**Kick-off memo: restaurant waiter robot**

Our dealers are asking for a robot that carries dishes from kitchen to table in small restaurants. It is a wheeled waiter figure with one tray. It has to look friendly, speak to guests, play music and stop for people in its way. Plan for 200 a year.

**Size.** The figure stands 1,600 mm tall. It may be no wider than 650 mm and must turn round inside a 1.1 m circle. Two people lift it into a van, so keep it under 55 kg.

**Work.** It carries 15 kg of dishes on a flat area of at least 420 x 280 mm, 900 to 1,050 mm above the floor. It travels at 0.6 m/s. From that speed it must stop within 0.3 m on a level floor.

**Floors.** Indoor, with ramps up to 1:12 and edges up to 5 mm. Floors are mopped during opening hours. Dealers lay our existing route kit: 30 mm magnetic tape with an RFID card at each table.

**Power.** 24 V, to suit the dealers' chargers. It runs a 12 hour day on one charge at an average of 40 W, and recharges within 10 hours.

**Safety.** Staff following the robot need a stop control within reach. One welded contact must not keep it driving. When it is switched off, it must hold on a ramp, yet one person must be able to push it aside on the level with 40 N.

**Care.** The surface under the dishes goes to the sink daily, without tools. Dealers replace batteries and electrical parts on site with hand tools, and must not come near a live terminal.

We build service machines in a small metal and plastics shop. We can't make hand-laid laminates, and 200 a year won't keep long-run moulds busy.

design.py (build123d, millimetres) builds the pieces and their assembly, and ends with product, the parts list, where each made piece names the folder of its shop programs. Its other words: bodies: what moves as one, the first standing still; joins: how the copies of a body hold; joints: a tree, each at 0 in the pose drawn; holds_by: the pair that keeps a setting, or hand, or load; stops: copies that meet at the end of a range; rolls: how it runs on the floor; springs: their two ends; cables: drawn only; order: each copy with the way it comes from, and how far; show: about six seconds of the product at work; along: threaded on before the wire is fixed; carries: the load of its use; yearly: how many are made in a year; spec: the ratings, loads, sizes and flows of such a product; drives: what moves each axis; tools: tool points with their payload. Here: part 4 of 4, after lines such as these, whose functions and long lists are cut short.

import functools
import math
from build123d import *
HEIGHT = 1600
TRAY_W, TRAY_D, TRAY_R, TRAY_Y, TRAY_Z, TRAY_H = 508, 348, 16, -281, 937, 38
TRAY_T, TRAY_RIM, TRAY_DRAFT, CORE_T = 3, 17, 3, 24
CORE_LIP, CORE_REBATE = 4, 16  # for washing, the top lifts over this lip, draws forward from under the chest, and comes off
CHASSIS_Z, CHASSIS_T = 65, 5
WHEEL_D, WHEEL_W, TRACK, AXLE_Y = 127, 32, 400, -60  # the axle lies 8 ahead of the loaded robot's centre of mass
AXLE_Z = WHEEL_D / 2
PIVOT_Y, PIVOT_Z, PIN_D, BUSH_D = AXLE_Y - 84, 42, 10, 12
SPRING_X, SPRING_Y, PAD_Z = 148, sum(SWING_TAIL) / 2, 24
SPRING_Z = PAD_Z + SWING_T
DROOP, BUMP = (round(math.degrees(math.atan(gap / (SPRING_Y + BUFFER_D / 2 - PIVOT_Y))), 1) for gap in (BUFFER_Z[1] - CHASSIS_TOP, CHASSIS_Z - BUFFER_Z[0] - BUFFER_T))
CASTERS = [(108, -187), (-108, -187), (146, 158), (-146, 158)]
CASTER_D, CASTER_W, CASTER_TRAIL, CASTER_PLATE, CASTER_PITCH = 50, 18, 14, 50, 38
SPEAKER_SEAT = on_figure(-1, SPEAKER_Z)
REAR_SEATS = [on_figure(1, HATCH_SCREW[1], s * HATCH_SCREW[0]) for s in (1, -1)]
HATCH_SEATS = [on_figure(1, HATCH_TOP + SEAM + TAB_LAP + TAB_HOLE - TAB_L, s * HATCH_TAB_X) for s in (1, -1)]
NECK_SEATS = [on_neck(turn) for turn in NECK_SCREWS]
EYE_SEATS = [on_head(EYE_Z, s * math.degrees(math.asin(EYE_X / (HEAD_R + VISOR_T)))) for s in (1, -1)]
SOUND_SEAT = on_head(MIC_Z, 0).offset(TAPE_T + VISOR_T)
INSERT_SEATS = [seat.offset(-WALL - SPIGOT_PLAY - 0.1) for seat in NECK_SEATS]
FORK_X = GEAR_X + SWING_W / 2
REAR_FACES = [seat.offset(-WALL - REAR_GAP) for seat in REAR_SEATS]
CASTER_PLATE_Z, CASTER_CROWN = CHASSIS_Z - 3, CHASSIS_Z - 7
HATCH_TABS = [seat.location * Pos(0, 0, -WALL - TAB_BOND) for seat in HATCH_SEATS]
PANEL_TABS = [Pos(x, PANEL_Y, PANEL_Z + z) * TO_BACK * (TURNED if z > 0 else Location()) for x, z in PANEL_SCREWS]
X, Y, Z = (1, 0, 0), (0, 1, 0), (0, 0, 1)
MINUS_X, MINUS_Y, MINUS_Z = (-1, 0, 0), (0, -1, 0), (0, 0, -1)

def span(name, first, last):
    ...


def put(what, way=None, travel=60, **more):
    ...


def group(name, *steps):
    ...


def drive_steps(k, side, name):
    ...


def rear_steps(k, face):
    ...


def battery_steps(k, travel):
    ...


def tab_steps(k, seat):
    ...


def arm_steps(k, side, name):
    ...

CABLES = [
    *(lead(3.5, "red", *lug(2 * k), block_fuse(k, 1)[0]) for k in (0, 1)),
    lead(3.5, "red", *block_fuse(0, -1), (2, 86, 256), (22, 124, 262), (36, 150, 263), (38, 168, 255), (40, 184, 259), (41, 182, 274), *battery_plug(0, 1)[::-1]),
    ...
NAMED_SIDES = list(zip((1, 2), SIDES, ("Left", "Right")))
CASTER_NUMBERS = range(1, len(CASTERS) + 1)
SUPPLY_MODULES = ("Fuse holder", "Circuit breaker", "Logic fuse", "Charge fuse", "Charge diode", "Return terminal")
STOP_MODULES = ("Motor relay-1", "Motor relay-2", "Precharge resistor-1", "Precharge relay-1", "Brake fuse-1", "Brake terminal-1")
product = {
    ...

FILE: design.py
    "joints": [
        # A swing arm has no setting: it floats between its spring and the floor
        *(joint for _, side, name in NAMED_SIDES for n in [name.lower()] for joint in (
            {"name": f"{n} suspension", "type": "hinge", "on": "base", "moves": f"{n} swing arm", "at": (side * FORK_X, PIVOT_Y, PIVOT_Z), "axis": X, "range": (-DROOP, BUMP), "holds_by": "load"},
            {"name": f"{n} wheel", "type": "hinge", "on": f"{n} swing arm", "moves": f"{n} wheel", "at": (side * TRACK / 2, AXLE_Y, AXLE_Z), "axis": X})),
        *(joint for k, (x, y) in enumerate(CASTERS, 1) for joint in (
            {"name": f"caster swivel {k}", "type": "hinge", "on": "base", "moves": f"caster fork {k}", "at": (x, y, CASTER_CROWN), "axis": Z},
            {"name": f"caster wheel {k}", "type": "hinge", "on": f"caster fork {k}", "moves": f"caster wheel {k}", "at": (x, y + CASTER_TRAIL, CASTER_D / 2), "axis": X})),
    ],
    "stops": [{"joint": f"{name.lower()} suspension", "at": angle, "between": [f"Rubber washer-{washer}", "Chassis-1"]}
              for k, _, name in NAMED_SIDES for angle, washer in ((-DROOP, k + 2), (BUMP, k))],
    "springs": [{"copy": f"Wheel spring-{k}", "from": ["base", (side * SPRING_X, SPRING_Y, CHASSIS_Z)], "to": [f"{name.lower()} swing arm", (side * SPRING_X, SPRING_Y, SPRING_Z)]}
                for k, side, name in NAMED_SIDES],
    # 0.19 N m at 3,000 rpm through 30:1 at 80%: 4.5 N m at 100 rpm, which is 0.66 m/s; the gearhead bears 8 N m
    "drives": [{"joint": f"{name.lower()} wheel", "by": [f"Gearmotor-{k}", f"Gearmotor shaft-{k}"], "rated": 4.5, "peak": 8, "speed": 600, "brake": True} for k, _, name in NAMED_SIDES],
    "rolls": {"along": MINUS_Y, "wheels": [["left wheel", "Tyre-1"], ["right wheel", "Tyre-2"], *([f"caster wheel {k}", f"Caster wheel-{k}"] for k in CASTER_NUMBERS)]},
    "tools": [{"on": "Tray top-1", "at": (0, TRAY_Y, TRAY_Z + CORE_T + TRAY_T), "payload_kg": 15}],
    "carries": [{"on": ["Tray top-1"], "newtons": 150}],
    "cables": CABLES,
    "order": [
        put("Chassis"), put(span("Lower pillar", 1, 4), Z, 100), put(span("Pillar screw, thread lock", 1, 4), MINUS_Z),
        *(put([f"Caster plate-{k}", f"Caster fork-{k}", f"Caster wheel-{k}"], MINUS_Z) for k in CASTER_NUMBERS),
        put(span("Caster screw, thread lock", 1, 16), MINUS_Z), put("Skid", MINUS_Z, 70), put(span("Skid screw, thread lock", 1, 2), MINUS_Z),
        put(span("Ballast bar", 1, 2), MINUS_Z), put(span("Ballast screw, thread lock", 1, 4), Z),
        *(step for k, way in ((1, Y), (2, MINUS_Y)) for step in (
            group(f"tape {k}", put(f"Tape bracket-{k}"), put(f"Tape sensor-{k}", tuple(-v for v in way), 30), put(span("Tape sensor screw", 2 * k - 1, 2 * k), way, 40)),
            put(f"@tape {k}", MINUS_Z))),
        put(span("Tape bracket screw", 1, 4), MINUS_Z), put("Card reader", MINUS_Z), put(span("Reader screw", 1, 2), MINUS_Z), put(span("Cable clip", 1, 2), MINUS_Z),
        put(span("Pivot fork", 1, 2), MINUS_Z), put(span("Fork screw, thread lock", 1, 4), MINUS_Z),
        put("Battery box", Z, 100), put(span("Box screw", 1, 4), Z, 100), put(span("Battery pad", 1, 2), Z, 100), put("Speaker-1", Z), put(span("Speaker screw", 1, 4), Z),
        *(step for side in NAMED_SIDES for step in drive_steps(*side)),
        put(span("Rail", 1, 2), Z, 100), put(span("Rail screw", 1, 4), Z, 100), *(put(name, Z, 100) for name in SUPPLY_MODULES + STOP_MODULES),
        group("middle deck", put("Middle deck"), put(span("Clinch nut M4", 1, 4), MINUS_Z, 40), put(span("Grommet", 1, 2), Z, 20),
              put("Laser scanner", Z), put(span("Scanner screw", 1, 3), MINUS_Z, 40), put(span("Motor driver", 1, 2), Z), put(span("Module screw", 1, 4), Z),
              put(span("Upper pillar", 1, 4), Z), put(span("Pillar screw, thread lock", 5, 8), MINUS_Z)),
        put("@middle deck", Z, 150), put(span("Pillar screw, thread lock", 9, 12), Z, 170),
        *(step for k, face in enumerate(REAR_FACES, 1) for step in rear_steps(k, face)),
        group("mast", put("Mast foot"), put("Mast", Z, 30), put("Mast heel", Y, 120), put("Shoulder bar", Y, 30)),
        group("top deck", put("Top deck"), put(span("Clinch nut M4", 5, 10) + span("Clinch nut M5", 1, 4) + span("Board standoff", 1, 4), MINUS_Z, 40), put(span("Grommet", 3, 4), Z, 20),
              put(span("Clinch nut M4", 11, 14), MINUS_Y, 20), put(span("Battery socket", 1, 2), Y, 30), put(span("Socket screw", 1, 4), Y, 30),
              put("@mast", Z, 30), put(span("Mast bolt", 1, 4), Z, 40), put(span("Mast washer", 1, 4), MINUS_Z, 40), put(span("Mast nut", 1, 4), MINUS_Z, 40)),
        put("@top deck", Z, 40), put(span("Pillar screw, thread lock", 13, 16), Z, 40),
        put(["Converter-1", "Voice module-1", "Radio module-1", "Main board-1"], Z, 40), put(span("Module screw", 5, 10) + span("Board screw", 1, 4), Z, 40),
        put("In-line plug-1", X, 30), put("In-line plug-2", MINUS_X, 30), put(span("Cable tie", 1, 3), in_place="tied"),
        group("skirt back", put("Skirt back"), *(step for k, tab in enumerate(HATCH_TABS, 1) for step in tab_steps(k, tab)), put("Hatch rest", MINUS_Z, 40)),
        group("torso back", put("Torso back"), *(step for k, tab in enumerate(PANEL_TABS, 3) for step in tab_steps(k, tab))),
        group("neck", put("Neck former"), *(put(f"Insert-{k}", tuple(seat.z_dir), 20) for k, seat in enumerate(INSERT_SEATS, 7))),
        group("body", put("Skirt front"), put("Hem former", Y, 240), put("Waist former", Y, 120), put(span("Skirt strip", 1, 2), Y, 30), put("@skirt back", Y, 200),
              put("Torso front", MINUS_Y, 120), put(span("Torso strip", 1, 2), Y, 30), put("@neck", Y, 60), put("@torso back", Y, 120),
              group("belly speaker", put("Speaker bezel"), *(put(what, tuple(SPEAKER_SEAT.z_dir), 40) for what in (span("Insert", 10, 13), "Speaker-2", "Speaker grille", span("Grille screw", 1, 4)))),
              put("@belly speaker", tuple(SPEAKER_SEAT.z_dir), 40)),
        put("@body", Z, 1060), put(span("Wave washer", 1, 4), Z, 20), put(span("Hem screw", 1, 4), Z, 40),
        *(step for side in NAMED_SIDES for step in arm_steps(*side)),
        put(span("Shoulder screw, thread lock", 1, 8), Y, 60),
        group("back panel", put("Back panel"), put(span("Clinch nut M4", 15, 18), MINUS_Y, 20),
              put(["Touch screen-1", "Stop button-1", "Power button-1", "Release button-1"], Y, 50), put(span("Screen screw", 1, 4), Y, 30),
              put(["Stop button nut-1", "Power button nut-1", "Release button nut-1"], MINUS_Y, 50)),
        put("@back panel", Y, 60), put(span("Panel screw", 1, 4), Y, 30),
        put(span("Tray cushion", 1, 4), Z, 40),
        group("tray", put("Tray core"), put([*span("Tray foot", 1, 4), *span("Sonar bracket", 1, 3), *span("Cable clip", 3, 4), "In-line plug-3"], MINUS_Z, 40), put(span("Foot screw", 1, 4) + span("Sonar screw", 1, 6), MINUS_Z),
              put(span("Ultrasonic sensor", 1, 3), MINUS_Y, 45), put(span("Sonar nut", 1, 3), MINUS_Y, 20), put(span("Sonar nut", 6, 8), Y, 40)),
        put("@tray", path=[(0, 0, 14), (0, -60, 0), (0, 0, 60)]), put(span("Tray washer", 1, 4), Z, 30), put(span("Tray screw", 1, 4), Z, 40),
        group("eyes", put("Eye stalk"), put(span("Eye standoff", 1, 2), Y, 20), put("In-line plug-4", Y, 20), put("Eye board", MINUS_Y, 20), put(span("Board screw", 5, 6), MINUS_Y, 20)),
        put("@eyes", MINUS_Y, 30), put(span("Stalk screw", 1, 2), MINUS_Y, 20),
        group("head", put("Head front"), put(span("Head strip", 1, 2), Y, 30), put("Head back", Y, 120), put("Ear cap-1", X, 40), put("Ear cap-2", MINUS_X, 40),
              group("visor", put("Visor"), put("Microphone holder", tuple(-SOUND_SEAT.z_dir), 20), put("Microphone", tuple(-SOUND_SEAT.z_dir), 20)), put("@visor", MINUS_Y, 80), *(put(f"Eye lens-{k}", tuple(seat.z_dir), 40) for k, seat in enumerate(EYE_SEATS, 1))),
        put("@head", path=[(0, 0, 24), (0, -86, 92), (0, 0, 110)]), *(put(f"Neck screw-{k}", tuple(seat.z_dir), 20) for k, seat in enumerate(NECK_SEATS, 1)),
        *battery_steps(1, 240), *battery_steps(2, 160),
        group("strap", put("Battery strap"), put("Strap pad", MINUS_Z, 200)), put("@strap", Y, 240), put("Strap screw", Z, 30), put(span("Battery plug", 1, 2), Y, 20),
        group("base front", put("Base front"), put("Slot liner", Y, 240), put("Front ledge", MINUS_Z, 60), put(span("Base strip", 1, 2), Y, 30)),
        put("@base front", MINUS_Y, 280), put(span("Wave washer", 5, 6), Z, 20), put(span("Cover screw", 1, 2), Z, 40),
        put("Service hatch", Y, 260), *(put(f"Hatch screw-{k}", tuple(seat.z_dir), 20) for k, seat in enumerate(REAR_SEATS + HATCH_SEATS, 1)), put("Socket cap", tuple(REAR_FACES[0].z_dir), 20),
        group("tray top", put("Tray top"), put("Tray band", Z, 40)),
        put("@tray top", path=[(0, 0, CORE_LIP + 1), (0, -CORE_REBATE, 0), (0, 0, CORE_T - CORE_LIP), (0, -40, 0), (0, 0, 40)]),
        put("Scarf", in_place="tied"),
    ],
    "show": [
        {"light": True, "seconds": 0.5},
        {"move": {"roll": 900}, "seconds": 2},
        {"move": {"left suspension": BUMP, "right suspension": BUMP}, "seconds": 0.4},
        {"move": {"left suspension": 0, "right suspension": 0}, "seconds": 0.4},
        {"move": {f"caster swivel {k}": 180 for k in CASTER_NUMBERS}, "seconds": 1},
        {"move": {"roll": 0}, "seconds": 2},
    ],
    "spec": {"size": [None, None, HEIGHT], "grams": 51000, "volts": 24, "watts": 40, "run_hours": 12},  # watts estimated: 100 driving and 20 standing, driving a quarter of the time
}
